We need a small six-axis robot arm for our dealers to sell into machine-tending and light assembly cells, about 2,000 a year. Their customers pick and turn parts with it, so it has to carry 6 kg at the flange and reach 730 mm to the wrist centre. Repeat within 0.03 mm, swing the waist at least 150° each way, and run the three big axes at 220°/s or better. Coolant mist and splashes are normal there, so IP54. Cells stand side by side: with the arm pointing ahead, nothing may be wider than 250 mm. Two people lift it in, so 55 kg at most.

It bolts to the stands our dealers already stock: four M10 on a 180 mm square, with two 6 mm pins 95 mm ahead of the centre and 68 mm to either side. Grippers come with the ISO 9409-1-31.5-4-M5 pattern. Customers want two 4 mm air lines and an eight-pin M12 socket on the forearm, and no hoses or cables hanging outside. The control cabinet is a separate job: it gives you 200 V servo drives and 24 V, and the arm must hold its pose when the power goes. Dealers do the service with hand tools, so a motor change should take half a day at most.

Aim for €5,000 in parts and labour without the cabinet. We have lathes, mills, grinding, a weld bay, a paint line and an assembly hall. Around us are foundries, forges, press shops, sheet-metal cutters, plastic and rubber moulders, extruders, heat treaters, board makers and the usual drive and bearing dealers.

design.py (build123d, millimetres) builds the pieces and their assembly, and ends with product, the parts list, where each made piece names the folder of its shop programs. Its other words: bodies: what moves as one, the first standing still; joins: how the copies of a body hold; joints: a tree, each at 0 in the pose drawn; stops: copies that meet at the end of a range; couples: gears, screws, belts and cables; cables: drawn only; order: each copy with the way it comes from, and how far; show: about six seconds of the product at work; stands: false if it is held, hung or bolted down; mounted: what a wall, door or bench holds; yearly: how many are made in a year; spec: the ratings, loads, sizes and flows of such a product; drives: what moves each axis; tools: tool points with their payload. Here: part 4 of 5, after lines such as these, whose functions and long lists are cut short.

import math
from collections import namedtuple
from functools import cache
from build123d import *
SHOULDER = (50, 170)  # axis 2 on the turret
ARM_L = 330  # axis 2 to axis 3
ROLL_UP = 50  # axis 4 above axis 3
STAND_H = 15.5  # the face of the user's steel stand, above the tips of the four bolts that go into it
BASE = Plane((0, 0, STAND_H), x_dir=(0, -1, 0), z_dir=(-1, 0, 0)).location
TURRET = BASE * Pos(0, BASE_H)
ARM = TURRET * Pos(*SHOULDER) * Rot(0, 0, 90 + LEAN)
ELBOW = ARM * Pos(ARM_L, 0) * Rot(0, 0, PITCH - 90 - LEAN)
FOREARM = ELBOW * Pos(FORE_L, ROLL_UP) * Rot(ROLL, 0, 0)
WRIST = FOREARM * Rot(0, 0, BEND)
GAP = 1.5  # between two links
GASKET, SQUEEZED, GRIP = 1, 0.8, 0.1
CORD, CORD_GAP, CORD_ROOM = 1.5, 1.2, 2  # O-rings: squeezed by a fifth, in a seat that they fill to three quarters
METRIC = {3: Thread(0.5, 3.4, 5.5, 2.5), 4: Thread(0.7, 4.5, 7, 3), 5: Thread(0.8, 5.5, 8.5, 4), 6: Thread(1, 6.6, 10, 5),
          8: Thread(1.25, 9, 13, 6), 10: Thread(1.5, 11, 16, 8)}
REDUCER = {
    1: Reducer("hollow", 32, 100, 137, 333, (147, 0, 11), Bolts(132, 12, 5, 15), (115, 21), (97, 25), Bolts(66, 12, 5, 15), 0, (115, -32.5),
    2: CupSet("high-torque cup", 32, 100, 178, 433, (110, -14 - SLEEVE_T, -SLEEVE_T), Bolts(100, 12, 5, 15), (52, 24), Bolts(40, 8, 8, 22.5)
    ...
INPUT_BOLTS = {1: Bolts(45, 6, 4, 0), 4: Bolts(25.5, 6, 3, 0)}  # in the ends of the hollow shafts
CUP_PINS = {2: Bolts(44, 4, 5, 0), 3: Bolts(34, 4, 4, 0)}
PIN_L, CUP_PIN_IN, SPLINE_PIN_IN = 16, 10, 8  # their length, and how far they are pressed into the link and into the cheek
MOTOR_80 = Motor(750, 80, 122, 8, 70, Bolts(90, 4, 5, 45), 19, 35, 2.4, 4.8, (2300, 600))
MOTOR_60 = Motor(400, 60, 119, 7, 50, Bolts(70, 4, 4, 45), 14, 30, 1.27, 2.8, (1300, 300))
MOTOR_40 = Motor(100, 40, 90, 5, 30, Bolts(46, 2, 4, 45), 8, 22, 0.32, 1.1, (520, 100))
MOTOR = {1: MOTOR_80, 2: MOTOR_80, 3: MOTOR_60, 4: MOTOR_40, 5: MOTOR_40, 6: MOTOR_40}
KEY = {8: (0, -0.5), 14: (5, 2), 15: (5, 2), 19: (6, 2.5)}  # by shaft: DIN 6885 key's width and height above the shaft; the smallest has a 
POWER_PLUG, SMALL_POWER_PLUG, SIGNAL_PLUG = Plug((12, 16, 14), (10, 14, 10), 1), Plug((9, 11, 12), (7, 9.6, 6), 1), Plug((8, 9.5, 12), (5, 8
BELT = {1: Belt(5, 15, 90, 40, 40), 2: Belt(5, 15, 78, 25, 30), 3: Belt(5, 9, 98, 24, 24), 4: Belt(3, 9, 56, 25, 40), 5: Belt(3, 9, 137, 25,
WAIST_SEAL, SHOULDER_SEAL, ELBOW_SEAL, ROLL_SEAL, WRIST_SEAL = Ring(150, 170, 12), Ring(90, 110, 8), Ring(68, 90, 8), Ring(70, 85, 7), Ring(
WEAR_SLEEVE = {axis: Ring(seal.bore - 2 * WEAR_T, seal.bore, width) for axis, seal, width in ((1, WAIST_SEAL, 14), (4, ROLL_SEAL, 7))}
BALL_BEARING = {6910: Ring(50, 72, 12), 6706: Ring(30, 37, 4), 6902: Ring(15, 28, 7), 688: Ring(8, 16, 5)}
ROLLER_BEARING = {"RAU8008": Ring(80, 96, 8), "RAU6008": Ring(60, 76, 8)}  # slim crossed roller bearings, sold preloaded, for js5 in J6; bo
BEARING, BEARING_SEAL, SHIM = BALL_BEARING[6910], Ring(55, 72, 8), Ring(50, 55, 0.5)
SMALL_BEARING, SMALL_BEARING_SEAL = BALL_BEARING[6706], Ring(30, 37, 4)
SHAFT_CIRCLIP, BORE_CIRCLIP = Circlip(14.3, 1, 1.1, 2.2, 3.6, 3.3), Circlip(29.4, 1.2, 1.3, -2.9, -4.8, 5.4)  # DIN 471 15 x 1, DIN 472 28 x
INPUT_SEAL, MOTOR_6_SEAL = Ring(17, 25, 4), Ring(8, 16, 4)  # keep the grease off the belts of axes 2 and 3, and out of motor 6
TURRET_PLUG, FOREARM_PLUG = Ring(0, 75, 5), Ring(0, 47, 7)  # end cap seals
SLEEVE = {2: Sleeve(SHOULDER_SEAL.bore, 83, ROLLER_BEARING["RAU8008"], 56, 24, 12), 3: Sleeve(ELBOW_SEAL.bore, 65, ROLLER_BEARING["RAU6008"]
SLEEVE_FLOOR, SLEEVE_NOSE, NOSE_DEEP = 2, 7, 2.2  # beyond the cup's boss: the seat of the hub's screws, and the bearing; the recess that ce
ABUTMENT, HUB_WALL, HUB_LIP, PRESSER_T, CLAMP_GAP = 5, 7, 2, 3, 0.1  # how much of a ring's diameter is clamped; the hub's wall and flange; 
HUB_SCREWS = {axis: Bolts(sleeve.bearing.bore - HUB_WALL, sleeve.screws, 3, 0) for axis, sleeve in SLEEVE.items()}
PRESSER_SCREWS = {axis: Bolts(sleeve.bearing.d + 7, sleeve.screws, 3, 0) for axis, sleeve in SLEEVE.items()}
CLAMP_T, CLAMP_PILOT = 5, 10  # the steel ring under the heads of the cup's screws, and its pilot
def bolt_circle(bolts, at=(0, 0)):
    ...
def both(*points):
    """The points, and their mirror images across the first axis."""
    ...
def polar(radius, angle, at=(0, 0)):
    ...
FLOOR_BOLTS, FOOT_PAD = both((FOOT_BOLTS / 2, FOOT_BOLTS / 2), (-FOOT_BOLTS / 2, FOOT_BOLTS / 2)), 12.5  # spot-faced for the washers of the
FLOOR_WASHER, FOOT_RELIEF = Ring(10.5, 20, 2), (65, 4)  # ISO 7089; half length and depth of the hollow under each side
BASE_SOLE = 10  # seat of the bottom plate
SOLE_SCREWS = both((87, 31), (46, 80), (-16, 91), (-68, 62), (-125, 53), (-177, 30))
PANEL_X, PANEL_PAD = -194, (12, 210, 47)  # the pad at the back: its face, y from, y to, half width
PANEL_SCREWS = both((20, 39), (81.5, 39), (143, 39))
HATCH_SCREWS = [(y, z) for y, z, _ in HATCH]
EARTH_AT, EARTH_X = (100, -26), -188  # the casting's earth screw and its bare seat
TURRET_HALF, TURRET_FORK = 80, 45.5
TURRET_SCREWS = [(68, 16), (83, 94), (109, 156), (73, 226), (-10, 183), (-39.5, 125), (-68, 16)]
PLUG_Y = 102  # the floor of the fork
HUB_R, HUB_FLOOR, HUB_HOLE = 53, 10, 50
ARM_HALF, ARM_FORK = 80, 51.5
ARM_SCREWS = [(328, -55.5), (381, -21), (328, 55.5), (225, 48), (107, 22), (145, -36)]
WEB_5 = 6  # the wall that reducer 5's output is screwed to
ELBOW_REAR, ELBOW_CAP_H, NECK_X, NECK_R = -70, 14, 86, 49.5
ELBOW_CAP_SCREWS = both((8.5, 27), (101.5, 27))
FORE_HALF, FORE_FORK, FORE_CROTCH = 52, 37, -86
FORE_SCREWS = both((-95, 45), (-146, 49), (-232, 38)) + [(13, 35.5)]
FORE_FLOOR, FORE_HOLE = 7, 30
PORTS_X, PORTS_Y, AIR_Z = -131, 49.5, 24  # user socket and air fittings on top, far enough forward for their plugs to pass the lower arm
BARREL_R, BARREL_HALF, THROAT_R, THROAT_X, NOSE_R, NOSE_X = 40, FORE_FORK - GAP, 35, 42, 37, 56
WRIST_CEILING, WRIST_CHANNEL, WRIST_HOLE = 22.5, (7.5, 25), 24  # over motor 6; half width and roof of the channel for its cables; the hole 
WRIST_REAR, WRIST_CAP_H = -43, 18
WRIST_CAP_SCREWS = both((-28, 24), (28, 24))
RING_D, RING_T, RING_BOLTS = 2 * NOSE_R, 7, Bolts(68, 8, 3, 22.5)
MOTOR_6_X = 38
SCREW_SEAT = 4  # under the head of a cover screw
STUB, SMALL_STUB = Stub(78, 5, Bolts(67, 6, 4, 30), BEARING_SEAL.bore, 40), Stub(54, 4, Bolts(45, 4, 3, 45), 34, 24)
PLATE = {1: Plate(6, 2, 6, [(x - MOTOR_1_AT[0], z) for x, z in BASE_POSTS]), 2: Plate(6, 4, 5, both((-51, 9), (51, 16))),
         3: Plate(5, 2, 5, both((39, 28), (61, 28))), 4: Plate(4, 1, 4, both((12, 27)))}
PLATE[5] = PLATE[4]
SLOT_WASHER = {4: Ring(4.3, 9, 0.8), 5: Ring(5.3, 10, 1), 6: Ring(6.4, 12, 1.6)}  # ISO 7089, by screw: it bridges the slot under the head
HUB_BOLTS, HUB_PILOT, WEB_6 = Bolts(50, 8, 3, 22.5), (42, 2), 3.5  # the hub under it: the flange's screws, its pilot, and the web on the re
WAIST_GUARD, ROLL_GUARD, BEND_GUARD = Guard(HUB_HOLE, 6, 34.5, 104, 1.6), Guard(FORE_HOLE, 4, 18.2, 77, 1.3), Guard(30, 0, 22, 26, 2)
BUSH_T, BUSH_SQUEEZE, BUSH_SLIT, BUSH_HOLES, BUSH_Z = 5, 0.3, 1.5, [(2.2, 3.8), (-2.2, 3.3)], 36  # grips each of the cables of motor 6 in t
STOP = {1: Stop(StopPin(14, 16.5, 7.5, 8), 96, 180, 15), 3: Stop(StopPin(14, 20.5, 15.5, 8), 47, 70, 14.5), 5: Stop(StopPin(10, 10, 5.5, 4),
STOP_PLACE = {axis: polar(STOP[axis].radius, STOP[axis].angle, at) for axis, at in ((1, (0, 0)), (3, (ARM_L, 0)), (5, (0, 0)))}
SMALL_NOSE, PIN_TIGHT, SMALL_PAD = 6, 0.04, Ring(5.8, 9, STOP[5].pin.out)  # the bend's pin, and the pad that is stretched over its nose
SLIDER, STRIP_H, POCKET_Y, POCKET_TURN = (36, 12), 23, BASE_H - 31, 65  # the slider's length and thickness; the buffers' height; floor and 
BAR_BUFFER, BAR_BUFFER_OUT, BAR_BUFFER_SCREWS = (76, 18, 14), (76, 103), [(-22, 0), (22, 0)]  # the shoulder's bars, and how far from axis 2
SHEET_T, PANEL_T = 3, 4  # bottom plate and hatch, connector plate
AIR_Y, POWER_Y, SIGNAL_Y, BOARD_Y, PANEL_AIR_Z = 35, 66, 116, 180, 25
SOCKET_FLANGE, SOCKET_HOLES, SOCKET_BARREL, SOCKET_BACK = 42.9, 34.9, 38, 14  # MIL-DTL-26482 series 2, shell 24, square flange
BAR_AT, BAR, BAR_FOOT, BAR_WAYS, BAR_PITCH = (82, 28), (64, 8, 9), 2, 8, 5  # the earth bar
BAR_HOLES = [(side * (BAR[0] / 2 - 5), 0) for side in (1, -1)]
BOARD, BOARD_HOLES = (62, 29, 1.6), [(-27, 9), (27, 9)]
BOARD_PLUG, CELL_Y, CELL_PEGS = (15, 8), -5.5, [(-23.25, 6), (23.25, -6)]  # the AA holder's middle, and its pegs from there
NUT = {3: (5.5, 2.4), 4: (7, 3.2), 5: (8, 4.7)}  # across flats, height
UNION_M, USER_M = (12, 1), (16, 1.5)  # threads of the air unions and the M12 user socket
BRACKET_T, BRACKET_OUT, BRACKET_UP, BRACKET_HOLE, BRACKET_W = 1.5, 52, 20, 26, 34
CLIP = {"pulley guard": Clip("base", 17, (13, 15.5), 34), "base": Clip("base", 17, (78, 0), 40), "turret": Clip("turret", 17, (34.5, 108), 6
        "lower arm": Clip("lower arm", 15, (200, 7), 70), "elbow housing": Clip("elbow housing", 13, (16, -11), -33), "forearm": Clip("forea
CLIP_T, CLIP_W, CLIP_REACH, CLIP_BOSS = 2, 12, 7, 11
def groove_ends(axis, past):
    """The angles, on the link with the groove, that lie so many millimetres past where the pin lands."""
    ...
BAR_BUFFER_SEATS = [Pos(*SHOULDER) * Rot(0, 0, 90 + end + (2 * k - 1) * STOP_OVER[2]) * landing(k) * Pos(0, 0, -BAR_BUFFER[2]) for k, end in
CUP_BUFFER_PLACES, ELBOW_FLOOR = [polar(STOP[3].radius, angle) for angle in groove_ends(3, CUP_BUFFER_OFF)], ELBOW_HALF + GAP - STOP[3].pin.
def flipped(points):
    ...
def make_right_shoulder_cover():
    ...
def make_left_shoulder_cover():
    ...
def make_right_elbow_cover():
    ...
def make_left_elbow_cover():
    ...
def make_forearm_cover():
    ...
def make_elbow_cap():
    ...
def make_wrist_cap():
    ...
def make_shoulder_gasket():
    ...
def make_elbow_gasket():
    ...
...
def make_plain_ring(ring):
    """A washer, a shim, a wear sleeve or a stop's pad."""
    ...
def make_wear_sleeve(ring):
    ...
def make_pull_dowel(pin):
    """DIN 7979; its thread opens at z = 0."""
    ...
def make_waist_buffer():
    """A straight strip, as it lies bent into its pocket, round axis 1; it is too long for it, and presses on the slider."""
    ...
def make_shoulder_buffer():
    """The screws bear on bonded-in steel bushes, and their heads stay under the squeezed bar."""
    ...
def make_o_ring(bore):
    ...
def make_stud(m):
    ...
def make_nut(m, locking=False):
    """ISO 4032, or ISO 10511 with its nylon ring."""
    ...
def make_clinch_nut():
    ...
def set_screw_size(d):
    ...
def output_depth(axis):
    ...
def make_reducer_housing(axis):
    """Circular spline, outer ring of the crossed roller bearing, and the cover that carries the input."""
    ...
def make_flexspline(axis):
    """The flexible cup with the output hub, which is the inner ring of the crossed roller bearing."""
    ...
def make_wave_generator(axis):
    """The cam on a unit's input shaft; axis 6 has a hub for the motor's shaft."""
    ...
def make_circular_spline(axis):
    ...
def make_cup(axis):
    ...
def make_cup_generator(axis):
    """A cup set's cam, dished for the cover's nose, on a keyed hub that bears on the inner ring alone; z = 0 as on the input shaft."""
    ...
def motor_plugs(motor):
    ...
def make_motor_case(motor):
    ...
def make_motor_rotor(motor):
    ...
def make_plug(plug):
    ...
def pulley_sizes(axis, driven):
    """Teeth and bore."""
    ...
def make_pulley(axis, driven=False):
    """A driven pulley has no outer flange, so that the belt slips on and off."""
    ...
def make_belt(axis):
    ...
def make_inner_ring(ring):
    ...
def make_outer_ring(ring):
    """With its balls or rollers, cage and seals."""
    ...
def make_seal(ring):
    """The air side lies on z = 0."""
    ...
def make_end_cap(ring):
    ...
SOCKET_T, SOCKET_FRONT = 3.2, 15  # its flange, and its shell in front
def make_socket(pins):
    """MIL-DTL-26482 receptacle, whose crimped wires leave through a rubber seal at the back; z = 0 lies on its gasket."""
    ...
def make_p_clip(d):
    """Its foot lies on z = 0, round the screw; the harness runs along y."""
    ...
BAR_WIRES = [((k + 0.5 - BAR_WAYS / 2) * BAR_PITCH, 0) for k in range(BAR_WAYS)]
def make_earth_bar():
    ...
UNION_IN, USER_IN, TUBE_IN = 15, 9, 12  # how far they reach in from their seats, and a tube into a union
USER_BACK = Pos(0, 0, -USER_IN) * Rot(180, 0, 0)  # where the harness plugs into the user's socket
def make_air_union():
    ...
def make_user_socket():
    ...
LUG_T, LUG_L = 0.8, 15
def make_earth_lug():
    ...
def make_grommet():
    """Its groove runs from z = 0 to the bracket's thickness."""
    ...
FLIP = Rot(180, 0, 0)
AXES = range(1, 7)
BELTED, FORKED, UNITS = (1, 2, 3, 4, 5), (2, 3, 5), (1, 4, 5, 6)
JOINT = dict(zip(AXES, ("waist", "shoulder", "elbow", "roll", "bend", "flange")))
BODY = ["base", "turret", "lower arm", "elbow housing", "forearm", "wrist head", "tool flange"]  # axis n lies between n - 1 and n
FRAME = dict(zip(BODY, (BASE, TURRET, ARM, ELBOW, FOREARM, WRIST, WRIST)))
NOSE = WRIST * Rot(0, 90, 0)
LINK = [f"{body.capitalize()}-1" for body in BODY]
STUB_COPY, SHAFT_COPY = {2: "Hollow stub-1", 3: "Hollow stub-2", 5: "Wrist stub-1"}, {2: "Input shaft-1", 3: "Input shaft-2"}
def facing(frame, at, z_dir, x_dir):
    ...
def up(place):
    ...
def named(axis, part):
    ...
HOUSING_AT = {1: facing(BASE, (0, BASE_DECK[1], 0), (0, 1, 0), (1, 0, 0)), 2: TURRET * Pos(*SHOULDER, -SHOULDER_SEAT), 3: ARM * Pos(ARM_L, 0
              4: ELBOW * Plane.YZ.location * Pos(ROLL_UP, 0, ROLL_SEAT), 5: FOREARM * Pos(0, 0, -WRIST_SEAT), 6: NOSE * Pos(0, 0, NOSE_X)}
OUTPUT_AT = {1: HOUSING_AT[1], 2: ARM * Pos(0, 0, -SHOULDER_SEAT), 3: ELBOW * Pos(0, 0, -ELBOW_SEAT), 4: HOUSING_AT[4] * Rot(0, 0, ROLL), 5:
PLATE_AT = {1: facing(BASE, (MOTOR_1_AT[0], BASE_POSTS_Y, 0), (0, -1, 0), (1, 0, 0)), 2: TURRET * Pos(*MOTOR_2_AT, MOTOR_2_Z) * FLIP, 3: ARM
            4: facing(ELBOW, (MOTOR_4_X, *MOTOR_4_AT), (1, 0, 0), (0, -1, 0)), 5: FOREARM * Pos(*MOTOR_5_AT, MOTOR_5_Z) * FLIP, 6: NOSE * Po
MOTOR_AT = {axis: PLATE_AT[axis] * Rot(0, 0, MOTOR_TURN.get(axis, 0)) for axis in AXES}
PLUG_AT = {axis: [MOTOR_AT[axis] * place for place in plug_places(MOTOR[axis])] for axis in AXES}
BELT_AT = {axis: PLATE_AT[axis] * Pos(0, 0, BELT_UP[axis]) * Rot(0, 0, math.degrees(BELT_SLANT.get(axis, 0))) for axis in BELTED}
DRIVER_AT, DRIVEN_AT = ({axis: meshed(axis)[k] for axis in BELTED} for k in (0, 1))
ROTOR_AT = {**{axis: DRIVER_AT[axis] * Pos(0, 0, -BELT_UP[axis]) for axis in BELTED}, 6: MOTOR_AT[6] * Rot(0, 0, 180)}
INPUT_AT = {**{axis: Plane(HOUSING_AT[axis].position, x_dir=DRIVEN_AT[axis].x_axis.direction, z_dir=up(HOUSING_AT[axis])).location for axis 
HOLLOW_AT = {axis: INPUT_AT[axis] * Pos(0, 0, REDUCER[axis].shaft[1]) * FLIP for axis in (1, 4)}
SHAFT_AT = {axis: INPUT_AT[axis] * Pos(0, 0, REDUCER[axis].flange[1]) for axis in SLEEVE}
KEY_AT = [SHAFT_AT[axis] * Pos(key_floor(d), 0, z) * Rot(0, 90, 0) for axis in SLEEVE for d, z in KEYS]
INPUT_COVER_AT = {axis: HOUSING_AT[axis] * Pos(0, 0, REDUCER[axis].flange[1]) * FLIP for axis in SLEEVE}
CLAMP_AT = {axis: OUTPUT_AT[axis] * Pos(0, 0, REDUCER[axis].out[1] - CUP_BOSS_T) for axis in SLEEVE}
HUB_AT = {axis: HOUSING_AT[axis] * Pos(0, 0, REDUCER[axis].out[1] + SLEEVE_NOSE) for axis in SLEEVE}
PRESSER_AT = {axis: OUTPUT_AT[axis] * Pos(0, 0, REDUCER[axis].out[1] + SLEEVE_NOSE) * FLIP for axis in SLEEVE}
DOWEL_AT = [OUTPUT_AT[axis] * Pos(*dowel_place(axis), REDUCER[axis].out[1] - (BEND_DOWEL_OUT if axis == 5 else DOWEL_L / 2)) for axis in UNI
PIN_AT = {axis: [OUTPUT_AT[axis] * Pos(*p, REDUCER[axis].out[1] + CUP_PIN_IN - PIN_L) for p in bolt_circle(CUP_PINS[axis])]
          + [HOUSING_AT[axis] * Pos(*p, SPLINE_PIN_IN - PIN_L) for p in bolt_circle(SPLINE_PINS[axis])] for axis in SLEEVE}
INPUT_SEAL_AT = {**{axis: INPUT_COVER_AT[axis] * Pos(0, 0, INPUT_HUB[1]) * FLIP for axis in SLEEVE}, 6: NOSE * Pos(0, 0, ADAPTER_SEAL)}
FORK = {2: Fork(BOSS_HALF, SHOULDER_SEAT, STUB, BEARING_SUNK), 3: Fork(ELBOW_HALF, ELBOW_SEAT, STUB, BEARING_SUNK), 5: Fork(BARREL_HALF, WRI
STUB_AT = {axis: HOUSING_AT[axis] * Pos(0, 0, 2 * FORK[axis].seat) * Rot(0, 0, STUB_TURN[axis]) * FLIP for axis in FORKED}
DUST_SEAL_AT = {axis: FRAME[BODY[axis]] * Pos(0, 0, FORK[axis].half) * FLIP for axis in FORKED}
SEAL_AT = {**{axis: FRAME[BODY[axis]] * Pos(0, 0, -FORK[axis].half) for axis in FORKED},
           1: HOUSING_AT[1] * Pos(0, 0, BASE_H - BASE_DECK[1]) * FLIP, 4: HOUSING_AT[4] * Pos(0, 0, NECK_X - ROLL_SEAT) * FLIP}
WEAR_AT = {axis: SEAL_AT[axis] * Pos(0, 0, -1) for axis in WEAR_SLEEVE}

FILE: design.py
STOP_AT = {1: facing(TURRET, (STOP_PLACE[1][0], 1, 0), (0, -1, 0), (1, 0, 0)), **{axis: FRAME[BODY[axis - 1]] * Pos(*STOP_PLACE[axis], FORK[axis].half + GAP) * FLIP for axis in (3, 5)}}
POCKET_AT = facing(BASE, (0, POCKET_Y, 0), (0, 1, 0), (1, 0, 0))
STRIP_AT, SLIDER_AT = [POCKET_AT, POCKET_AT * Pos(0, 0, STRIP_H) * FLIP], POCKET_AT * Plane.YZ.offset(SLIDER_X).location
CUP_BUFFER_AT = [facing(ELBOW, (*p, ELBOW_FLOOR), (0, 0, 1), Vector(polar(STOP[3].radius, angle)) - p) for p, angle in zip(CUP_BUFFER_PLACES, groove_ends(3, 0))]
STUB_TOP = {axis: STUB_AT[axis] * Pos(0, 0, -FORK[axis].stub.thick) * FLIP for axis in FORKED}
GROMMET_AT, GUARD_AT = STUB_TOP[3] * Pos(BRACKET_OUT, 0, BRACKET_UP) * Rot(0, 90, 0), PLATE_AT[1] * Pos(0, 0, PLATE[1].thick)
CLIP_AT = {"pulley guard": GUARD_AT * Pos(*CLIP["pulley guard"].at, CLIP["pulley guard"].seat) * Rot(0, 0, -90),
           "base": facing(BASE, (CLIP["base"].at[0], CLIP["base"].seat, 0), (0, -1, 0), (-1, 0, 0)),
           "elbow housing": facing(ELBOW, (CLIP["elbow housing"].seat, *CLIP["elbow housing"].at), (-1, 0, 0), (0, 0, 1)),
           **{body: FRAME[body] * Pos(*CLIP[body].at, CLIP[body].seat) * Rot(0, 0, turn) for body, turn in (("turret", 0), ("lower arm", 90), ("forearm", -90))}}
WEB = {1: HUB_FLOOR, 4: FORE_FLOOR, 5: WEB_5, 6: WEB_6}
WEB_AT = {axis: OUTPUT_AT[axis] * Pos(0, 0, REDUCER[axis].out[1] + WEB[axis]) for axis in UNITS}
ROLL_GUARD_AT, BEND_GUARD_AT, BUSH_AT = OUTPUT_AT[4] * Pos(0, 0, ROLLER.out[1]), WRIST * Pos(0, 0, WRIST_CHANNEL[1] + BEND_GUARD.wall) * FLIP, WRIST * Pos(0, 0, BUSH_Z)

END_CAP_AT = {1: facing(TURRET, (0, PLUG_Y, 0), (0, -1, 0), (1, 0, 0)), 4: facing(FOREARM, (FORE_CROTCH, 0, 0), (-1, 0, 0), (0, 1, 0))}
# Bearings, by their job: the copies that hold the inner and the outer ring
Bearing = namedtuple("Bearing", "number inner outer place")
BEARINGS = {
    **{("sleeve", axis): Bearing(number, named(axis, "bearing hub"), LINK[axis], HUB_AT[axis]) for axis, number in zip(SLEEVE, ROLLER_BEARING)},
    **{("stub", axis): Bearing(number, STUB_COPY[axis], LINK[axis], DUST_SEAL_AT[axis] * Pos(0, 0, FORK[axis].sunk)) for axis, number in zip(FORKED, (6910, 6910, 6706))},
    **{("input", axis): Bearing(6902, SHAFT_COPY[axis], named(axis, "reducer cover"), SHAFT_AT[axis] * Pos(0, 0, BEARING_Z)) for axis in SLEEVE},
    **{("tip", axis): Bearing(688, SHAFT_COPY[axis], named(axis, "clamp ring"), SHAFT_AT[axis] * Pos(0, 0, TIP_Z)) for axis in SLEEVE},
}
# Faces that a gasket and a cover or plate close; z looks outward.
Lid = namedtuple("Lid", "name gasket body face screws m length thick")
BASE_BACK = facing(BASE, (PANEL_X, 0, 0), (-1, 0, 0), (0, 1, 0))
LIDS = [
    Lid("Right shoulder cover-1", "Shoulder gasket-1", "turret", TURRET * Pos(0, 0, TURRET_HALF), TURRET_SCREWS, 4, 12, SCREW_SEAT),
    Lid("Left shoulder cover-1", "Shoulder gasket-2", "turret", TURRET * FLIP * Pos(0, 0, TURRET_HALF), flipped(TURRET_SCREWS), 4, 12, SCREW_SEAT),
    Lid("Right elbow cover-1", "Elbow gasket-1", "lower arm", ARM * Pos(0, 0, ARM_HALF), ARM_SCREWS, 4, 12, SCREW_SEAT),
    Lid("Left elbow cover-1", "Elbow gasket-2", "lower arm", ARM * FLIP * Pos(0, 0, ARM_HALF), flipped(ARM_SCREWS), 4, 12, SCREW_SEAT),
    Lid("Forearm cover-1", "Forearm gasket-1", "forearm", FOREARM * Pos(0, 0, FORE_HALF), flipped(FORE_SCREWS), 3, 10, SCREW_SEAT),
    Lid("Forearm cover-2", "Forearm gasket-2", "forearm", FOREARM * FLIP * Pos(0, 0, FORE_HALF), flipped(FORE_SCREWS), 3, 10, SCREW_SEAT),
    Lid("Elbow cap-1", "Elbow cap gasket-1", "elbow housing", facing(ELBOW, (ELBOW_REAR, 0, 0), (-1, 0, 0), (0, 1, 0)), ELBOW_CAP_SCREWS, 4, 12, SCREW_SEAT),
    Lid("Wrist cap-1", "Wrist cap gasket-1", "wrist head", facing(WRIST, (WRIST_REAR, 0, 0), (-1, 0, 0), (0, 1, 0)), WRIST_CAP_SCREWS, 3, 10, SCREW_SEAT),
    Lid("Connector plate-1", "Connector gasket-1", "base", BASE_BACK, PANEL_SCREWS, 4, 12, PANEL_T),
    Lid("Battery hatch-1", "Hatch gasket-1", "base", BASE_BACK, HATCH_SCREWS, 4, 12, SHEET_T),
    Lid("Bottom plate-1", "Bottom gasket-1", "base", facing(BASE, (0, BASE_SOLE, 0), (0, -1, 0), (1, 0, 0)), SOLE_SCREWS, 4, 10, SHEET_T),
]
LID_AT = {lid.name: lid.face * Pos(0, 0, SQUEEZED) for lid in LIDS}
GASKET_AT = {lid.gasket: lid.face for lid in LIDS}
TURNED_OVER = Pos(0, 0, GASKET) * FLIP  # one gasket serves left and right
PANEL_OUT, PANEL_IN = LID_AT["Connector plate-1"] * Pos(0, 0, PANEL_T), LID_AT["Connector plate-1"] * FLIP
HATCH_OUT, HATCH_IN = LID_AT["Battery hatch-1"] * Pos(0, 0, SHEET_T), LID_AT["Battery hatch-1"] * FLIP
BOARD_AT = HATCH_IN * Pos(BOARD_Y, 0, NUT[3][1]) * Rot(0, 0, 90)  # between two nuts on each stud
EARTH_BAR_AT, LUG_AT = PANEL_IN * Pos(*BAR_AT), facing(BASE, (EARTH_X, *EARTH_AT), (-1, 0, 0), (0, -1, 0))
FOOT_AT = facing(BASE, (0, FOOT_PAD, 0), (0, 1, 0), (1, 0, 0))
PORTS_AT = facing(FOREARM, (PORTS_X, PORTS_Y, 0), (0, 1, 0), (0, 0, 1))
UNION_AT = [PANEL_OUT * Pos(*p) for p in both((AIR_Y, PANEL_AIR_Z))] + [PORTS_AT * Pos(side * AIR_Z, 0) for side in (-1, 1)]
# O-rings, by what they seal; the faces of the cup sets and of the wrist ring get flange sealant
ORing = namedtuple("ORing", "body bore place")
IN_PILOT, ON_FACE = Pos(0, 0, CORD_ROOM / 2), Pos(0, 0, CORD_GAP / 2)
O_RINGS = {
    ("reducer", 5): ORing("forearm", BENDER.body[0], HOUSING_AT[5] * IN_PILOT),
    **{("stub", axis): ORing(BODY[axis - 1], FORK[axis].stub.pilot, STUB_AT[axis] * IN_PILOT) for axis in FORKED},
    **{("union", k): ORing(body, UNION_M[0], place * ON_FACE) for k, (body, place) in enumerate(zip(("base", "base", "forearm", "forearm"), UNION_AT), 1)},
    "user socket": ORing("forearm", USER_M[0], PORTS_AT * ON_FACE),
}


def o_rings(bore):
    ring = make_o_ring(bore)
    return [row.place * ring for row in O_RINGS.values() if row.bore == bore]


def o_ring_name(job):
    bore = O_RINGS[job].bore
    return f"O-ring {bore}-{[other for other, row in O_RINGS.items() if row.bore == bore].index(job) + 1}"


def clips(d):
    clip = make_p_clip(d)
    return [CLIP_AT[hold] * clip for hold, row in CLIP.items() if row.d == d]


def clip_name(hold):
    d = CLIP[hold].d
    return f"P-clip {d}-{[other for other, row in CLIP.items() if row.d == d].index(hold) + 1}"


def bearing_rings(make, number):
    ring = make((BALL_BEARING | ROLLER_BEARING)[number])
    return [row.place * ring for row in BEARINGS.values() if row.number == number]


def ring_names(job):
    number = BEARINGS[job].number
    return [f"{part} ring {number}-{[other for other, row in BEARINGS.items() if row.number == number].index(job) + 1}" for part in ("Inner", "Outer")]


# ---------------------------------------------------------------- screws, by the job that they do
# Cap screws are class 12.9, tightened to what the castings' threads and seats bear: M3 1.3, M4 3, M5 6, M6 14 and M8 35 N m.
# All screws but the earth screw, and the air unions, go in with medium thread locker.
Screws = namedtuple("Screws", "body kind places")


def screws(body, m, length, seat, points):
    return Screws(body, f"Screw M{m}x{length}", [seat * Pos(*p) for p in points])


def circle_of(body, bolts, length, seat):
    return screws(body, bolts.m, length, seat, bolt_circle(bolts))


def set_screw(body, hub, d):
    m, length = set_screw_size(d)
    return Screws(body, f"Set screw M{m}x{length}", [hub * Pos(d / 2 + KEY[d][1] + length, 0) * Rot(0, 90, 0)])


def flange_seat(axis):
    _, z0, z1 = REDUCER[axis].flange
    over = INPUT_RIM if axis in SLEEVE else ADAPTER_X - MOTOR_6_X if axis == 6 else 0
    return HOUSING_AT[axis] * (Pos(0, 0, z0 - over) * FLIP if z0 else Pos(0, 0, z1))


def plate_seat(axis):
    return PLATE_AT[axis] * (FLIP if axis == 4 else Pos(0, 0, PLATE[axis].thick))


def slot_washers(m):
    washer = make_plain_ring(SLOT_WASHER[m])
    return [plate_seat(axis) * Pos(*p) * washer for axis in BELTED if PLATE[axis].m == m for p in PLATE[axis].screws]


def washer_names(axis):
    m = PLATE[axis].m
    before = sum(len(PLATE[other].screws) for other in BELTED if other < axis and PLATE[other].m == m)
    return [f"Washer M{m}-{before + k + 1}" for k in range(len(PLATE[axis].screws))]


SCREWS = {
    **{("reducer", axis): circle_of(BODY[axis - 1], REDUCER[axis].bolts, length, flange_seat(axis)) for axis, length in zip(AXES, (20, 30, 25, 14, 16, 25))},
    **{("output", axis): circle_of(BODY[axis], REDUCER[axis].out_bolts, length, WEB_AT[axis]) for axis, length in zip(UNITS, (20, 12, 12, 10))},
    **{("output", axis): circle_of(BODY[axis], REDUCER[axis].out_bolts, length, CLAMP_AT[axis] * Pos(0, 0, -CLAMP_T) * FLIP) for axis, length in zip(SLEEVE, (25, 20))},
    **{("hub", axis): circle_of(BODY[axis - 1], HUB_SCREWS[axis], 10, HUB_AT[axis] * Pos(0, 0, SLEEVE_FLOOR - SLEEVE_NOSE) * FLIP) for axis in SLEEVE},
    **{("presser", axis): circle_of(BODY[axis], PRESSER_SCREWS[axis], 10, PRESSER_AT[axis] * Pos(0, 0, PRESSER_T)) for axis in SLEEVE},
    **{("motor", axis): screws(BODY[axis - 1], MOTOR[axis].bolts.m, length, MOTOR_AT[axis] * Pos(0, 0, -MOTOR[axis].flange) * FLIP, flipped(bolt_circle(MOTOR[axis].bolts)))
       for axis, length in zip(AXES[1:], (14, 12, 10, 10, 12))},
    **{(job, 1): screws("base", MOTOR[1].bolts.m, length, PLATE_AT[1] * Pos(0, 0, -MOTOR[1].flange) * FLIP, [p for p in bolt_circle(MOTOR[1].bolts) if (p in GUARD_SCREWS) == (job == "guard")])
       for job, length in (("motor", 14), ("guard", 25))},
    **{("plate", axis): screws(BODY[axis - 1], PLATE[axis].m, length, plate_seat(axis) * Pos(0, 0, SLOT_WASHER[PLATE[axis].m].width), PLATE[axis].screws)
       for axis, length in zip(BELTED, (18, 16, 14, 12, 12))},
    ("stub", 2): circle_of("turret", STUB.bolts, 12, STUB_TOP[2]),
    ("stub", 3): screws("lower arm", 4, 12, STUB_TOP[3], [p for p in bolt_circle(STUB.bolts) if p not in BRACKET_SCREWS]),
    ("stub", 5): circle_of("forearm", SMALL_STUB.bolts, 10, STUB_TOP[5]),
    "bracket": screws("lower arm", 4, 12, STUB_TOP[3] * Pos(0, 0, BRACKET_T), BRACKET_SCREWS),
    **{("driver", axis): set_screw(f"{JOINT[axis]} rotor", DRIVER_AT[axis], MOTOR[axis].shaft) for axis in BELTED},
    ("driver", 6): set_screw("flange rotor", NOSE * Pos(0, 0, HUB_SCREW_X) * Rot(0, 0, 180), MOTOR[6].shaft),
    **{("driven", axis): set_screw(f"{JOINT[axis]} input", DRIVEN_AT[axis], pulley_sizes(axis, True)[1]) for axis in FORKED},
    **{("driven", axis): circle_of(f"{JOINT[axis]} input", INPUT_BOLTS[axis], length, HOLLOW_AT[axis] * Pos(0, 0, HOLLOW_PULLEY_L[axis])) for axis, length in ((1, 30), (4, 20))},
    **{lid.name: screws(lid.body, lid.m, lid.length, LID_AT[lid.name] * Pos(0, 0, lid.thick), lid.screws) for lid in LIDS},
    **{("clip", hold): screws(CLIP[hold].body, 5, 10, place, [(0, 0, CLIP_T)]) for hold, place in CLIP_AT.items()},
    **{("buffer", k): screws("turret", 4, 12, TURRET * place * Pos(0, 0, SCREW_SEAT), BAR_BUFFER_SCREWS) for k, place in enumerate(BAR_BUFFER_SEATS, 1)},
    "ring": circle_of("wrist head", RING_BOLTS, 14, NOSE * Pos(0, 0, RING_FRONT)),
    "tool flange": circle_of("tool flange", HUB_BOLTS, 8, NOSE * Pos(0, 0, TOOL_FRONT)),
    "earth": screws("base", 4, 10, LUG_AT, [(0, 0, LUG_T)]),
    "floor": screws("base", 10, round(STAND_H + FOOT_PAD + FLOOR_WASHER.width), FOOT_AT * Pos(0, 0, FLOOR_WASHER.width), FLOOR_BOLTS),
    "sockets": screws("base", 3, 8, PANEL_OUT * Pos(0, 0, SQUEEZED + SOCKET_T), PANEL_CUTS["+Z"][0].points),
}


def screw_size(kind):
    return [int(n) for n in kind.split("M")[1].split("x")]


def fitted(kind):
    screw = (make_set_screw if kind.startswith("Set") else make_screw)(*screw_size(kind))
    return [place * screw for job in SCREWS.values() if job.kind == kind for place in job.places]


def screw_names(job):
    jobs, kind = list(SCREWS), SCREWS[job].kind
    before = sum(len(SCREWS[other].places) for other in jobs[:jobs.index(job)] if SCREWS[other].kind == kind)
    return [f"{kind}-{before + k + 1}" for k in range(len(SCREWS[job].places))]


# ---------------------------------------------------------------- the harness
# Torsion cable, good for 360 degrees a metre. It rises through axis 1, crosses axes 2, 3 and 5 in the hollow stubs and axis 4 in its tube. Between two holds
# it lies loose and greased, with a loop that takes up the twist: round the floor of the base, and in the elbow, the forearm and the forearm's right cover.
# It runs unbroken from the base's sockets to its plugs, which pass every bore one after the other.
Cable = namedtuple("Cable", "d finish corners")
WIRES_X, DROP_X = PANEL_X - 2 * SQUEEZED - PANEL_T + SOCKET_BACK, (-166.5, -173)  # the back of the sockets; where power and signal cables go down behind them
LOOP_Y = CLIP["base"].seat - CLIP["base"].d / 2 - CLIP_T
LINES = ["user", ("air", 0), ("air", 1), (6, 0), (5, 0), (6, 1), (5, 1), (4, 0), (4, 1), (3, 0), (3, 1), (2, 0), (2, 1)]  # a motor has power (0) and encoder (1)
PACKED = {  # by clip: radius and angle of each line in the bundle
    17: [(2.8, 201), (6.4, 256), (2.5, 296), (2.3, 73), (6.4, 85), (6.7, 118), (6.7, 224), (6.4, 292), (6.7, 325), (5.9, 156), (6.7, 194), (5.4, 9), (6.7, 52)],
    15: [(2.2, 212), (5.4, 267), (2, 346), (5.4, 25), (5.4, 67), (5.7, 105), (5.7, 229), (5.4, 309), (5.7, 347), (4.9, 149), (5.7, 194)],
    13: [(2.4, 166), (4.4, 254), (1.3, 346), (4.4, 30), (4.4, 78), (4.7, 122), (4.7, 211), (4.4, 303), (4.7, 346)],
    11: [(0.5, 166), (3.4, 255), (3.4, 315), (3.4, 16), (3.4, 76), (3.7, 131), (3.7, 200)],
}
LAY = 0  # of the bundle, where it starts
BEND_LOOP_R, BEND_LOOP_X = 27, -48  # motor 6's cables go round axis 5, and turn back to it here


def corners(body, *points):
    return [(body, (FRAME[body] * Pos(*p)).position) for p in points]


def through_clip(hold, *along):
    clip = CLIP[hold]
    return [(clip.body, (CLIP_AT[hold] * Pos(clip.d / 2 + CLIP_REACH, y, clip.d / 2 + CLIP_T)).position) for y in along]


def on_floor(*points):
    return corners("base", *[(x, LOOP_Y, z) for x, z in points])


TO_CLIP = {  # the trunk, up to the corner behind each clip at which that link's own lines leave it
    "base": [*through_clip("pulley guard", -40, -17, 30), *on_floor((-56, 44), (-25, 66), (28, 66)), *through_clip("base", -25, 25)],
    "turret": [*on_floor((25, -62), (-15, -66), (-45, -36), (0, 0)), *corners("turret", (0, -36, 0), (58, -8, 0), (58, 35, 0)), *through_clip("turret", -73, 26)],
    "lower arm": [*corners("turret", (*SHOULDER, 78)), *corners("lower arm", (0, 0, 4), (58, 0, 4), (100, 24, 25), (138, 41, 36), (156, 39, 67)), *through_clip("lower arm", 16, -23)],
    "elbow housing": [*corners("lower arm", (256, 0, 89), (ARM_L, 0, 89)), *corners("elbow housing", (0, 0, 2), (49, 2, 2), (45, -33, 2)), *through_clip("elbow housing", -49, 14)],
    "forearm": [*corners("elbow housing", (-41.5, ROLL_UP, 0)), *corners("forearm", (-222, 0, 0), (-222, 0, 48), (-222, -34, 48), (-222, -34, -46), (-220, 34, -46), (-216, 30, 58)),
                *through_clip("forearm", -20, 56, 99)],
}
TRUNK = [(body, corner, PACKED[CLIP[hold].d]) for hold, part in TO_CLIP.items() for body, corner in part]


def strand(line):
    """The corners of a line that keeps its place in the bundle, for as long as it is in it."""
    across, k, out = [up(BASE), BASE.y_axis.direction], LINES.index(line), []
    for (_, before, _), (body, corner, packed), (_, after, _) in zip(TRUNK, TRUNK[1:], TRUNK[2:]):
        way = (corner - before).normalized()
        mitre = way + (after - corner).normalized()
        across = [side - way * side.dot(mitre) / way.dot(mitre) for side in across]
        if k < len(packed):
            u, v = polar(packed[k][0], packed[k][1] + LAY)
            out.append((body, corner + across[0] * u + across[1] * v))
    return out


def from_socket(k, across):
    """Out of the back of the power or the signal socket, and down behind it; the signal cables pass either side of the power cables."""
    if k == 0:
        return corners("base", *[(x, y, across) for x, y in ((WIRES_X, POWER_Y + 4), (DROP_X[0], POWER_Y + 4), (DROP_X[0], LOOP_Y + 1))])
    lane = across + math.copysign(14, across)
    return corners("base", (WIRES_X, SIGNAL_Y - 6, across), (DROP_X[1], SIGNAL_Y - 6, across), (DROP_X[1], POWER_Y + 18, lane), (DROP_X[1], AIR_Y + 7, lane), (-157, LOOP_Y, 0.8 * lane))


POWER_LANE, SIGNAL_LANE = {2: -8.5, 3: 12, 4: -3, 5: 2, 6: 7}, {2: 10.5, 3: 6.3, 4: 2.1, 5: -2.1, 6: -6.3, "user": -10.5}


def branch(axis, k):
    """From behind a link's clip back to its motor, and how far behind the plug it takes its last bend. Motor 6's go once round axis 5, through the bush and along the motor."""
    side = 1 - 2 * k
    if axis == 1:
        rise = ([(WIRES_X, POWER_Y - 9, -8), (DROP_X[0], POWER_Y - 9, -8), (-164, POWER_Y - 8, -48), (-164, 200.3, -49.5)],
                [(WIRES_X, SIGNAL_Y + 8, -6), (DROP_X[1], SIGNAL_Y + 8, -6), (-169, SIGNAL_Y + 14, -36), (-169, 191, -36)])[k]
        return corners("base", *rise), (18.5, 11.2)[k]
    if axis == 2:
        return corners("turret", (4 * side, 134, 78 - 3 * side)), 42 - 3 * side
    if axis == 3:
        return corners("lower arm", (223, -17, 80 + 3 * side)), 47 + 3 * side
    if axis == 4:
        return corners("elbow housing", (-77.2, 44, -6.4 * side)), 12.4
    if axis == 5:
        return corners("forearm", (-100, -10 - 2.5 * side, 59)), 28
    y = BUSH_HOLES[k][0]
    radius, back = BEND_LOOP_R + y, BEND_LOOP_X - y
    loop = [*(polar(radius, angle) for angle in (70, 22, -25, -72)), (back, -radius - 1), (back, y)]
    return corners("forearm", *[(*p, 60) for p in loop], (0, y, 62)) + corners("wrist head", (0, y, BUSH_Z + BUSH_T + 4), (0, y, WRIST_CEILING), (-55.5, 4.5 * side, WRIST_CEILING)), 16.7


def motor_cable(axis, k):
    """k = 0: power and brake; k = 1: encoder."""
    (route, lift), back = branch(axis, k), motor_plugs(MOTOR[axis])[k].body[2]
    trunk = from_socket(k, (POWER_LANE, SIGNAL_LANE)[k][axis]) + strand((axis, k)) if axis > 1 else []
    plug = [(BODY[axis - 1], (PLUG_AT[axis][k] * Pos(0, 0, back + z)).position) for z in (lift, 0)]
    return Cable(({750: 6, 400: 5, 100: 4}[MOTOR[axis].watts], 3.5)[k], ("orange rubber", "green rubber")[k], trunk + route + plug)


def to_port(line, z, depth):
    """Through the forearm's clip, and up into one of the user's ports."""
    return strand(line) + corners("forearm", (-103, 10, z), (PORTS_X, 10, z), (PORTS_X, PORTS_Y - depth, z))


def air_line(k):
    z, inner = (2 * k - 1) * PANEL_AIR_Z, PANEL_X - SQUEEZED - PANEL_T + UNION_IN
    return Cable(4, "blue plastic", corners("base", (inner - TUBE_IN, AIR_Y, z), (-160, AIR_Y, z)) + to_port(("air", k), (2 * k - 1) * AIR_Z, UNION_IN - TUBE_IN))


def earth_wire(way, route):
    """Ends in that way of the earth bar."""
    return Cable(2, "yellow plastic", route + [("base", (EARTH_BAR_AT * Pos(*BAR_WIRES[way], z)).position) for z in (BAR[2] + 7, BAR_FOOT + 1)])


HARNESS = [
    *[motor_cable(axis, k) for axis in AXES for k in (0, 1)], air_line(0), air_line(1),
    Cable(4, "black rubber", from_socket(1, SIGNAL_LANE["user"]) + to_port("user", 0, USER_IN + SIGNAL_PLUG.body[2])),
    # The red lead and the earth strap are long enough for the hatch and the connector plate to be drawn out.
    Cable(3, "red plastic", corners("base", (WIRES_X, SIGNAL_Y + 8, 6), (-175, SIGNAL_Y + 8, 6), (-168, SIGNAL_Y + 8, 36), (-140, SIGNAL_Y + 10, 47), (-138, 150, 47), (-168, 152, 46))
          + [("base", (BOARD_AT * Pos(*BOARD_PLUG, z)).position) for z in (21, BOARD[2])]),
    *[earth_wire(way, corners("base", (WIRES_X, POWER_Y - 12 + 4 * way, 4), (-178.8, POWER_Y - 12 + 4 * way, 4))) for way in range(BAR_WAYS - 1)],
    earth_wire(BAR_WAYS - 1, [("base", (LUG_AT * Pos(x, 0, 2)).position) for x in (LUG_L, LUG_L + 8)] + corners("base", (-170, 80, -30), (-169, 132, -22), (-178.8, 140, 0), (-178.8, 135, 27))),
]


def listed(vector):
    return [round(n, 3) for n in vector]


def laid(cable):
    """The cable with its corners rounded: both ends of each bend, with the way that it runs there."""
    points = [p for _, p in cable.corners]
    ways = [(b - a).normalized() for a, b in zip(points, points[1:])]
    through = [(cable.corners[0][0], points[0], ways[0])]
    for (body, corner), before, after in zip(cable.corners[1:], ways, ways[1:]):
        reach = max(3.05 * cable.d * math.tan(math.radians(before.get_angle(after)) / 2), 2)
        through += [(body, corner - before * reach, before), (body, corner + after * reach, after)]
    through.append((cable.corners[-1][0], points[-1], ways[-1]))
    return {"d": cable.d, "finish": cable.finish, "through": [[body, listed(p), listed(way)] for body, p, way in through]}


if __name__ == "__main__":
    cases, rotors = ({watts: make(motor) for watts, motor in ((750, MOTOR_80), (400, MOTOR_60), (100, MOTOR_40))} for make in (make_motor_case, make_motor_rotor))
    shoulder_gasket, elbow_gasket, forearm_gasket, forearm_cover = make_shoulder_gasket(), make_elbow_gasket(), make_forearm_gasket(), make_forearm_cover()
    small_plate, stub, union = make_small_motor_plate(), make_hollow_stub(), make_air_union()
    socket_gasket, nut, dowel, key, shaft = make_socket_gasket(), make_nut(3), make_dowel(), make_key(), make_input_shaft()
    stud, lock_nut = {m: make_stud(m) for m in (3, 4)}, {m: make_nut(m, locking=True) for m in NUT}
    dust_seal, shim, washer = make_seal(BEARING_SEAL), make_plain_ring(SHIM), make_plain_ring(FLOOR_WASHER)
    waist_buffer, shoulder_buffer, elbow_buffer = make_waist_buffer(), make_shoulder_buffer(), make_elbow_buffer()
    power_plug, small_power_plug, signal_plug = make_plug(POWER_PLUG), make_plug(SMALL_POWER_PLUG), make_plug(SIGNAL_PLUG)
    input_seal, shaft_circlip, bore_circlip, wave_washer = make_seal(INPUT_SEAL), make_circlip(SHAFT_CIRCLIP), make_circlip(BORE_CIRCLIP), make_wave_washer()
    pins = {axis: make_dowel(CUP_PINS[axis].m, PIN_L) for axis in SLEEVE}
    assembly = Compound(children=[
        BASE * make_base(),  # Base-1

        TURRET * make_turret(),  # Turret-1
        ARM * make_lower_arm(),  # Lower arm-1
        ELBOW * make_elbow_housing(),  # Elbow housing-1
        FOREARM * make_forearm(),  # Forearm-1
        WRIST * make_wrist_head(),  # Wrist head-1
        NOSE * make_wrist_ring(),  # Wrist ring-1
        NOSE * make_motor_adapter(),  # Motor adapter-1
        NOSE * make_flange_hub(),  # Flange hub-1
        NOSE * make_tool_flange(),  # Tool flange-1
        LID_AT["Right shoulder cover-1"] * make_right_shoulder_cover(),  # Right shoulder cover-1
        LID_AT["Left shoulder cover-1"] * make_left_shoulder_cover(),  # Left shoulder cover-1
        LID_AT["Right elbow cover-1"] * make_right_elbow_cover(),  # Right elbow cover-1
        LID_AT["Left elbow cover-1"] * make_left_elbow_cover(),  # Left elbow cover-1
        LID_AT["Forearm cover-1"] * forearm_cover,  # Forearm cover-1
        LID_AT["Forearm cover-2"] * forearm_cover,  # Forearm cover-2
        LID_AT["Elbow cap-1"] * make_elbow_cap(),  # Elbow cap-1
        LID_AT["Wrist cap-1"] * make_wrist_cap(),  # Wrist cap-1
        LID_AT["Connector plate-1"] * make_connector_plate(),  # Connector plate-1
        LID_AT["Battery hatch-1"] * make_battery_hatch(),  # Battery hatch-1
        LID_AT["Bottom plate-1"] * make_bottom_plate(),  # Bottom plate-1
        GASKET_AT["Shoulder gasket-1"] * shoulder_gasket,  # Shoulder gasket-1
        GASKET_AT["Shoulder gasket-2"] * TURNED_OVER * shoulder_gasket,  # Shoulder gasket-2
        GASKET_AT["Elbow gasket-1"] * elbow_gasket,  # Elbow gasket-1
        GASKET_AT["Elbow gasket-2"] * TURNED_OVER * elbow_gasket,  # Elbow gasket-2
        GASKET_AT["Forearm gasket-1"] * forearm_gasket,  # Forearm gasket-1
        GASKET_AT["Forearm gasket-2"] * forearm_gasket,  # Forearm gasket-2
        GASKET_AT["Elbow cap gasket-1"] * make_elbow_cap_gasket(),  # Elbow cap gasket-1
        GASKET_AT["Wrist cap gasket-1"] * make_wrist_cap_gasket(),  # Wrist cap gasket-1
        GASKET_AT["Connector gasket-1"] * make_connector_gasket(),  # Connector gasket-1
        GASKET_AT["Hatch gasket-1"] * make_hatch_gasket(),  # Hatch gasket-1
        GASKET_AT["Bottom gasket-1"] * make_bottom_gasket(),  # Bottom gasket-1
        *[PANEL_OUT * Pos(y, 0) * socket_gasket for y in (POWER_Y, SIGNAL_Y)],  # Socket gasket
        PLATE_AT[1] * make_waist_motor_plate(),  # Waist motor plate-1
        PLATE_AT[2] * make_shoulder_motor_plate(),  # Shoulder motor plate-1
        PLATE_AT[3] * make_elbow_motor_plate(),  # Elbow motor plate-1
        *[PLATE_AT[axis] * small_plate for axis in (4, 5)],  # Small motor plate
        *[STUB_AT[axis] * stub for axis in (2, 3)],  # Hollow stub
        STUB_AT[5] * make_wrist_stub(),  # Wrist stub-1
        HOLLOW_AT[1] * make_waist_pulley(),  # Waist pulley-1
        HOLLOW_AT[4] * make_roll_pulley(),  # Roll pulley-1
        WEB_AT[1] * make_waist_guard_tube(),  # Waist guard tube-1
        ROLL_GUARD_AT * make_roll_guard_tube(),  # Roll guard tube-1
        BEND_GUARD_AT * make_bend_guard_tube(),  # Bend guard tube-1
        BUSH_AT * make_bend_cable_bush(),  # Bend cable bush-1
        HOUSING_AT[2] * make_shoulder_reducer_housing(),  # Shoulder reducer housing-1
        HOUSING_AT[3] * make_elbow_reducer_housing(),  # Elbow reducer housing-1
        HUB_AT[2] * make_shoulder_bearing_hub(),  # Shoulder bearing hub-1
        HUB_AT[3] * make_elbow_bearing_hub(),  # Elbow bearing hub-1
        PRESSER_AT[2] * make_shoulder_presser_ring(),  # Shoulder presser ring-1
        PRESSER_AT[3] * make_elbow_presser_ring(),  # Elbow presser ring-1
        INPUT_COVER_AT[2] * make_shoulder_reducer_cover(),  # Shoulder reducer cover-1
        INPUT_COVER_AT[3] * make_elbow_reducer_cover(),  # Elbow reducer cover-1
        CLAMP_AT[2] * make_shoulder_clamp_ring(),  # Shoulder clamp ring-1
        CLAMP_AT[3] * make_elbow_clamp_ring(),  # Elbow clamp ring-1
        *[place * shaft for place in SHAFT_AT.values()],  # Input shaft
        SLIDER_AT * make_stop_slider(),  # Stop slider-1
        *[place * elbow_buffer for place in CUP_BUFFER_AT],  # Elbow buffer
        STOP_AT[5] * make_small_stop_pin(),  # Small stop pin-1
        STUB_TOP[3] * make_cable_bracket(),  # Cable bracket-1
        GUARD_AT * make_pulley_guard(),  # Pulley guard-1
        BOARD_AT * make_battery_board(),  # Battery board-1
        HOUSING_AT[1] * make_reducer_housing(1),  # Waist reducer housing-1
        OUTPUT_AT[1] * make_flexspline(1),  # Waist flexspline-1
        INPUT_AT[1] * make_wave_generator(1),  # Waist wave generator-1
        HOUSING_AT[2] * make_circular_spline(2),  # Shoulder circular spline-1
        OUTPUT_AT[2] * make_cup(2),  # Shoulder flexspline-1
        SHAFT_AT[2] * make_cup_generator(2),  # Shoulder wave generator-1
        HOUSING_AT[3] * make_circular_spline(3),  # Elbow circular spline-1
        OUTPUT_AT[3] * make_cup(3),  # Elbow flexspline-1
        SHAFT_AT[3] * make_cup_generator(3),  # Elbow wave generator-1
        HOUSING_AT[4] * make_reducer_housing(4),  # Roll reducer housing-1
        OUTPUT_AT[4] * make_flexspline(4),  # Roll flexspline-1
        INPUT_AT[4] * make_wave_generator(4),  # Roll wave generator-1
        HOUSING_AT[5] * make_reducer_housing(5),  # Bend reducer housing-1
        OUTPUT_AT[5] * make_flexspline(5),  # Bend flexspline-1
        INPUT_AT[5] * make_wave_generator(5),  # Bend wave generator-1
        HOUSING_AT[6] * make_reducer_housing(6),  # Flange reducer housing-1
        OUTPUT_AT[6] * make_flexspline(6),  # Flange flexspline-1
        INPUT_AT[6] * make_wave_generator(6),  # Flange wave generator-1
        *[MOTOR_AT[axis] * cases[750] for axis in (1, 2)],  # Motor 750 W
        *[ROTOR_AT[axis] * rotors[750] for axis in (1, 2)],  # Rotor 750 W
        MOTOR_AT[3] * cases[400],  # Motor 400 W-1
        ROTOR_AT[3] * rotors[400],  # Rotor 400 W-1
        *[MOTOR_AT[axis] * cases[100] for axis in (4, 5, 6)],  # Motor 100 W
        *[ROTOR_AT[axis] * rotors[100] for axis in (4, 5, 6)],  # Rotor 100 W
        *[PLUG_AT[axis][0] * power_plug for axis in (1, 2, 3)],  # Power plug
        *[PLUG_AT[axis][0] * small_power_plug for axis in (4, 5, 6)],  # Small power plug
        *[PLUG_AT[axis][1] * signal_plug for axis in AXES],  # Encoder plug
        PORTS_AT * USER_BACK * signal_plug,  # User plug-1
        DRIVER_AT[1] * make_pulley(1),  # Waist motor pulley-1
        DRIVER_AT[2] * make_pulley(2),  # Shoulder motor pulley-1
        DRIVER_AT[3] * make_pulley(3),  # Elbow motor pulley-1
        DRIVER_AT[4] * make_pulley(4),  # Roll motor pulley-1
        DRIVER_AT[5] * make_pulley(5),  # Bend motor pulley-1
        DRIVEN_AT[2] * make_pulley(2, driven=True),  # Shoulder pulley-1
        DRIVEN_AT[3] * make_pulley(3, driven=True),  # Elbow pulley-1
        DRIVEN_AT[5] * make_pulley(5, driven=True),  # Bend pulley-1
        BELT_AT[1] * make_belt(1),  # Waist belt-1
        BELT_AT[2] * make_belt(2),  # Shoulder belt-1
        BELT_AT[3] * make_belt(3),  # Elbow belt-1
        BELT_AT[4] * make_belt(4),  # Roll belt-1
        BELT_AT[5] * make_belt(5),  # Bend belt-1
        *[ring for ring in bearing_rings(make_inner_ring, "RAU8008")],  # Inner ring RAU8008
        *[ring for ring in bearing_rings(make_outer_ring, "RAU8008")],  # Outer ring RAU8008
        *[ring for ring in bearing_rings(make_inner_ring, "RAU6008")],  # Inner ring RAU6008
        *[ring for ring in bearing_rings(make_outer_ring, "RAU6008")],  # Outer ring RAU6008
        *[ring for ring in bearing_rings(make_inner_ring, 6910)],  # Inner ring 6910
        *[ring for ring in bearing_rings(make_outer_ring, 6910)],  # Outer ring 6910
        *[ring for ring in bearing_rings(make_inner_ring, 6706)],  # Inner ring 6706
        *[ring for ring in bearing_rings(make_outer_ring, 6706)],  # Outer ring 6706
        *[ring for ring in bearing_rings(make_inner_ring, 6902)],  # Inner ring 6902
        *[ring for ring in bearing_rings(make_outer_ring, 6902)],  # Outer ring 6902
        *[ring for ring in bearing_rings(make_inner_ring, 688)],  # Inner ring 688
        *[ring for ring in bearing_rings(make_outer_ring, 688)],  # Outer ring 688
        *[STUB_AT[axis] * Pos(0, 0, STUB_BEARING - SHIM.width) * shim for axis in SLEEVE],  # Shim
        SEAL_AT[1] * make_seal(WAIST_SEAL),  # Seal 150x170-1
        SEAL_AT[2] * make_seal(SHOULDER_SEAL),  # Seal 90x110-1
        SEAL_AT[3] * make_seal(ELBOW_SEAL),  # Seal 68x90-1
        SEAL_AT[4] * make_seal(ROLL_SEAL),  # Seal 70x85-1
        SEAL_AT[5] * make_seal(WRIST_SEAL),  # Seal 48x56-1
        *[DUST_SEAL_AT[axis] * dust_seal for axis in (2, 3)],  # Seal 55x72
        DUST_SEAL_AT[5] * make_seal(SMALL_BEARING_SEAL),  # Seal 30x37-1
        *[INPUT_SEAL_AT[axis] * input_seal for axis in SLEEVE],  # Seal 17x25
        INPUT_SEAL_AT[6] * make_seal(MOTOR_6_SEAL),  # Seal 8x16-1
        *[SHAFT_AT[axis] * Pos(0, 0, CAM_END) * shaft_circlip for axis in SLEEVE],  # Shaft circlip
        *[INPUT_COVER_AT[axis] * Pos(0, 0, -CAM_Z) * FLIP * bore_circlip for axis in SLEEVE],  # Bore circlip
        *[CLAMP_AT[axis] * Pos(0, 0, clamp_floor(axis)) * FLIP * wave_washer for axis in SLEEVE],  # Wave washer
        WEAR_AT[1] * make_wear_sleeve(WEAR_SLEEVE[1]),  # Waist wear sleeve-1
        WEAR_AT[4] * make_wear_sleeve(WEAR_SLEEVE[4]),  # Roll wear sleeve-1
        STOP_AT[1] * Pos(0, 0, STOP[1].pin.out) * FLIP * make_pull_dowel(STOP[1].pin),  # Waist stop pin-1
        STOP_AT[3] * Pos(0, 0, -STOP[3].pin.length) * make_pull_dowel(STOP[3].pin),  # Elbow stop pin-1
        *[place * waist_buffer for place in STRIP_AT],  # Waist buffer
        *[TURRET * place * shoulder_buffer for place in BAR_BUFFER_SEATS],  # Shoulder buffer
        STOP_AT[5] * make_plain_ring(SMALL_PAD),  # Small stop pad-1
        END_CAP_AT[1] * make_end_cap(TURRET_PLUG),  # End cap 75-1
        END_CAP_AT[4] * make_end_cap(FOREARM_PLUG),  # End cap 47-1
        *[ring for ring in o_rings(12)],  # O-ring 12
        *[ring for ring in o_rings(16)],  # O-ring 16
        *[ring for ring in o_rings(34)],  # O-ring 34
        *[ring for ring in o_rings(48)],  # O-ring 48
        *[ring for ring in o_rings(55)],  # O-ring 55
        *[place * dowel for place in DOWEL_AT],  # Dowel 3
        *[place * pins[2] for place in PIN_AT[2]],  # Dowel 5
        *[place * pins[3] for place in PIN_AT[3]],  # Dowel 4
        *[place * key for place in KEY_AT],  # Key
        *[clip for clip in clips(17)],  # P-clip 17
        *[clip for clip in clips(15)],  # P-clip 15
        *[clip for clip in clips(13)],  # P-clip 13
        *[clip for clip in clips(11)],  # P-clip 11
        CLIP_AT["pulley guard"] * Pos(0, 0, -BRACKET_T) * FLIP * make_clinch_nut(),  # Clinch nut M5-1
        *[GUARD_AT * Pos(*p, BRACKET_T) * lock_nut[5] for p in GUARD_SCREWS],  # Lock nut M5
        GROMMET_AT * make_grommet(),  # Grommet-1
        PANEL_OUT * Pos(POWER_Y, 0, SQUEEZED) * make_socket((16, 10, 5)),  # Power socket-1
        PANEL_OUT * Pos(SIGNAL_Y, 0, SQUEEZED) * make_socket((24, 18, 12, 7)),  # Signal socket-1
        PORTS_AT * make_user_socket(),  # User socket-1
        *[place * union for place in UNION_AT],  # Air union
        EARTH_BAR_AT * make_earth_bar(),  # Earth bar-1
        LUG_AT * make_earth_lug(),  # Earth lug-1
        *[HATCH_OUT * Pos(*p) * FLIP * stud[3] for p in BOARD_STUDS],  # Stud M3
        *[BOARD_AT * Pos(*p, -NUT[3][1]) * nut for p in BOARD_HOLES],  # Nut M3
        *[BOARD_AT * Pos(*p, BOARD[2]) * lock_nut[3] for p in BOARD_HOLES],  # Lock nut M3
        *[PANEL_OUT * Pos(*p) * FLIP * stud[4] for p in BAR_STUDS],  # Stud M4
        *[EARTH_BAR_AT * Pos(*p, BAR_FOOT) * lock_nut[4] for p in BAR_HOLES],  # Lock nut M4
        *[ring for ring in slot_washers(4)],  # Washer M4
        *[ring for ring in slot_washers(5)],  # Washer M5
        *[ring for ring in slot_washers(6)],  # Washer M6
        *[FOOT_AT * Pos(*p) * washer for p in FLOOR_BOLTS],  # Washer M10
        *[screw for screw in fitted("Screw M3x8")],  # Screw M3x8
        *[screw for screw in fitted("Screw M3x10")],  # Screw M3x10
        *[screw for screw in fitted("Screw M3x12")],  # Screw M3x12
        *[screw for screw in fitted("Screw M3x14")],  # Screw M3x14
        *[screw for screw in fitted("Screw M3x16")],  # Screw M3x16
        *[screw for screw in fitted("Screw M3x20")],  # Screw M3x20
        *[screw for screw in fitted("Screw M3x25")],  # Screw M3x25
        *[screw for screw in fitted("Screw M4x10")],  # Screw M4x10
        *[screw for screw in fitted("Screw M4x12")],  # Screw M4x12
        *[screw for screw in fitted("Screw M4x25")],  # Screw M4x25
        *[screw for screw in fitted("Screw M4x30")],  # Screw M4x30
        *[screw for screw in fitted("Screw M5x10")],  # Screw M5x10
        *[screw for screw in fitted("Screw M5x14")],  # Screw M5x14
        *[screw for screw in fitted("Screw M5x16")],  # Screw M5x16
        *[screw for screw in fitted("Screw M5x20")],  # Screw M5x20
        *[screw for screw in fitted("Screw M5x25")],  # Screw M5x25
        *[screw for screw in fitted("Screw M5x30")],  # Screw M5x30
        *[screw for screw in fitted("Screw M6x18")],  # Screw M6x18
        *[screw for screw in fitted("Screw M6x20")],  # Screw M6x20
        *[screw for screw in fitted("Screw M8x25")],  # Screw M8x25
        *[screw for screw in fitted("Screw M10x30")],  # Screw M10x30
        *[screw for screw in fitted("Set screw M3x4")],  # Set screw M3x4
        *[screw for screw in fitted("Set screw M4x5")],  # Set screw M4x5
    ])

# ---------------------------------------------------------------- the product
WHITE, DARK = "#eeeef0 paint", "#262b36 paint"
MADE = {
    ("cast iron", DARK): ["Base"],
    ("aluminium A356", WHITE): ["Turret", "Lower arm", "Elbow housing", "Forearm", "Wrist head"],  # the foundry tempers them to T6
    ("aluminium A380", WHITE): ["Right shoulder cover", "Left shoulder cover", "Right elbow cover", "Left elbow cover", "Forearm cover", "Elbow cap", "Wrist cap"],
    ("rubber NBR", "#a8aab0 rubber"): ["Shoulder gasket", "Elbow gasket", "Forearm gasket", "Elbow cap gasket", "Wrist cap gasket", "Connector gasket", "Hatch gasket", "Bottom gasket"],
    ("rubber NBR", "black rubber"): ["Socket gasket", "Bend cable bush"],
    ("aluminium 6061-T6", "aluminium"): ["Wrist ring", "Motor adapter", "Shoulder reducer cover", "Elbow reducer cover", "Waist pulley", "Roll pulley"],
    ("steel C45", "blackened steel"): ["Tool flange", "Flange hub", "Shoulder clamp ring", "Elbow clamp ring", "Shoulder bearing hub", "Elbow bearing hub", "Input shaft"],
    ("alloy steel 42CrMo4", "blackened steel"): ["Shoulder reducer housing", "Elbow reducer housing", "Hollow stub", "Wrist stub", "Small stop pin"],
    ("mild steel S235", "zinc steel"): ["Waist motor plate", "Shoulder motor plate", "Elbow motor plate", "Small motor plate", "Bottom plate", "Connector plate", "Battery hatch"],
    ("structural steel S355", "zinc steel"): ["Cable bracket", "Pulley guard", "Stop slider", "Shoulder presser ring", "Elbow presser ring"],
    ("TPU", "black rubber"): ["Elbow buffer"],  # 95 Shore A
    ("PA6", "white plastic"): ["Waist guard tube", "Roll guard tube", "Bend guard tube"],
    ("FR4", "green plastic"): ["Battery board"],
}


def motor_part(axis, part):
    watts = MOTOR[axis].watts
    return f"{part} {watts} W-{sum(MOTOR[other].watts == watts for other in range(1, axis + 1))}"


def tapped(points, m, z0, z1):
    return [{"male": False, "d": m, "pitch": METRIC[m].pitch, "from": listed((*p, z0)), "to": listed((*p, z1))} for p in points]


def bought(name, material, finish, grams, **more):
    return {"bought": name, "material": material, "finish": finish, "grams": grams, **more}


def side_thread(m, x0, x1, z):
    return [{"male": False, "d": m, "pitch": METRIC[m].pitch, "from": [round(x0, 2), 0, z], "to": [x1, 0, z]}]


def reducer_parts(axis):
    return [named(axis, part) for part in ("circular spline" if axis in SLEEVE else "reducer housing", "flexspline", "wave generator")]


def unit_threads(axis):
    unit = REDUCER[axis]
    face, (shaft, end) = unit.out[1], unit.shaft
    return [[], tapped(bolt_circle(unit.out_bolts), unit.out_bolts.m, face, face - output_depth(axis)),
            tapped(bolt_circle(INPUT_BOLTS[axis]), INPUT_BOLTS[axis].m, end, end + 9) if unit.bore else side_thread(3, -shaft, -shaft / 2, HUB_SCREW_X - NOSE_X) if axis == 6 else []]


def reducer_pieces(axis):
    unit, form = REDUCER[axis], "component set" if axis in SLEEVE else "with crossed roller bearing"
    name = f"strain wave reducer {form}, {unit.kind} type, size {unit.size}, ratio {unit.ratio}:1, {unit.rated} N m rated"
    return {part[:-2]: bought(name, "steel", "steel", grams, threads=thread) for part, grams, thread in zip(reducer_parts(axis), unit.grams, [[]] * 3 if axis in SLEEVE else unit_threads(axis))}


def motor_pieces(motor):
    name = f"AC servo motor 200 V {motor.watts} W, {motor.torque} N m, {motor.amps} A, {motor.frame} frame, with 24 V brake and absolute encoder"
    return {f"Motor {motor.watts} W": bought(name, "aluminium", "black paint", motor.grams[0]), f"Rotor {motor.watts} W": bought(name, "steel", "steel", motor.grams[1])}


def pulley_piece(axis, driven):
    belt, (teeth, bore) = BELT[axis], pulley_sizes(axis, driven)
    rim = groove_floor(belt, teeth)[0]
    grams = round(0.0027 * math.pi * (rim ** 2 - bore ** 2 / 4) * (belt.width + 3))
    return bought(f"timing pulley HTD {belt.pitch}M, {teeth} teeth, {belt.width} mm belt, bore {bore}" + ", one flange" * driven, "aluminium", "aluminium", grams, threads=side_thread(set_screw_size(bore)[0], rim, bore / 2, 0))
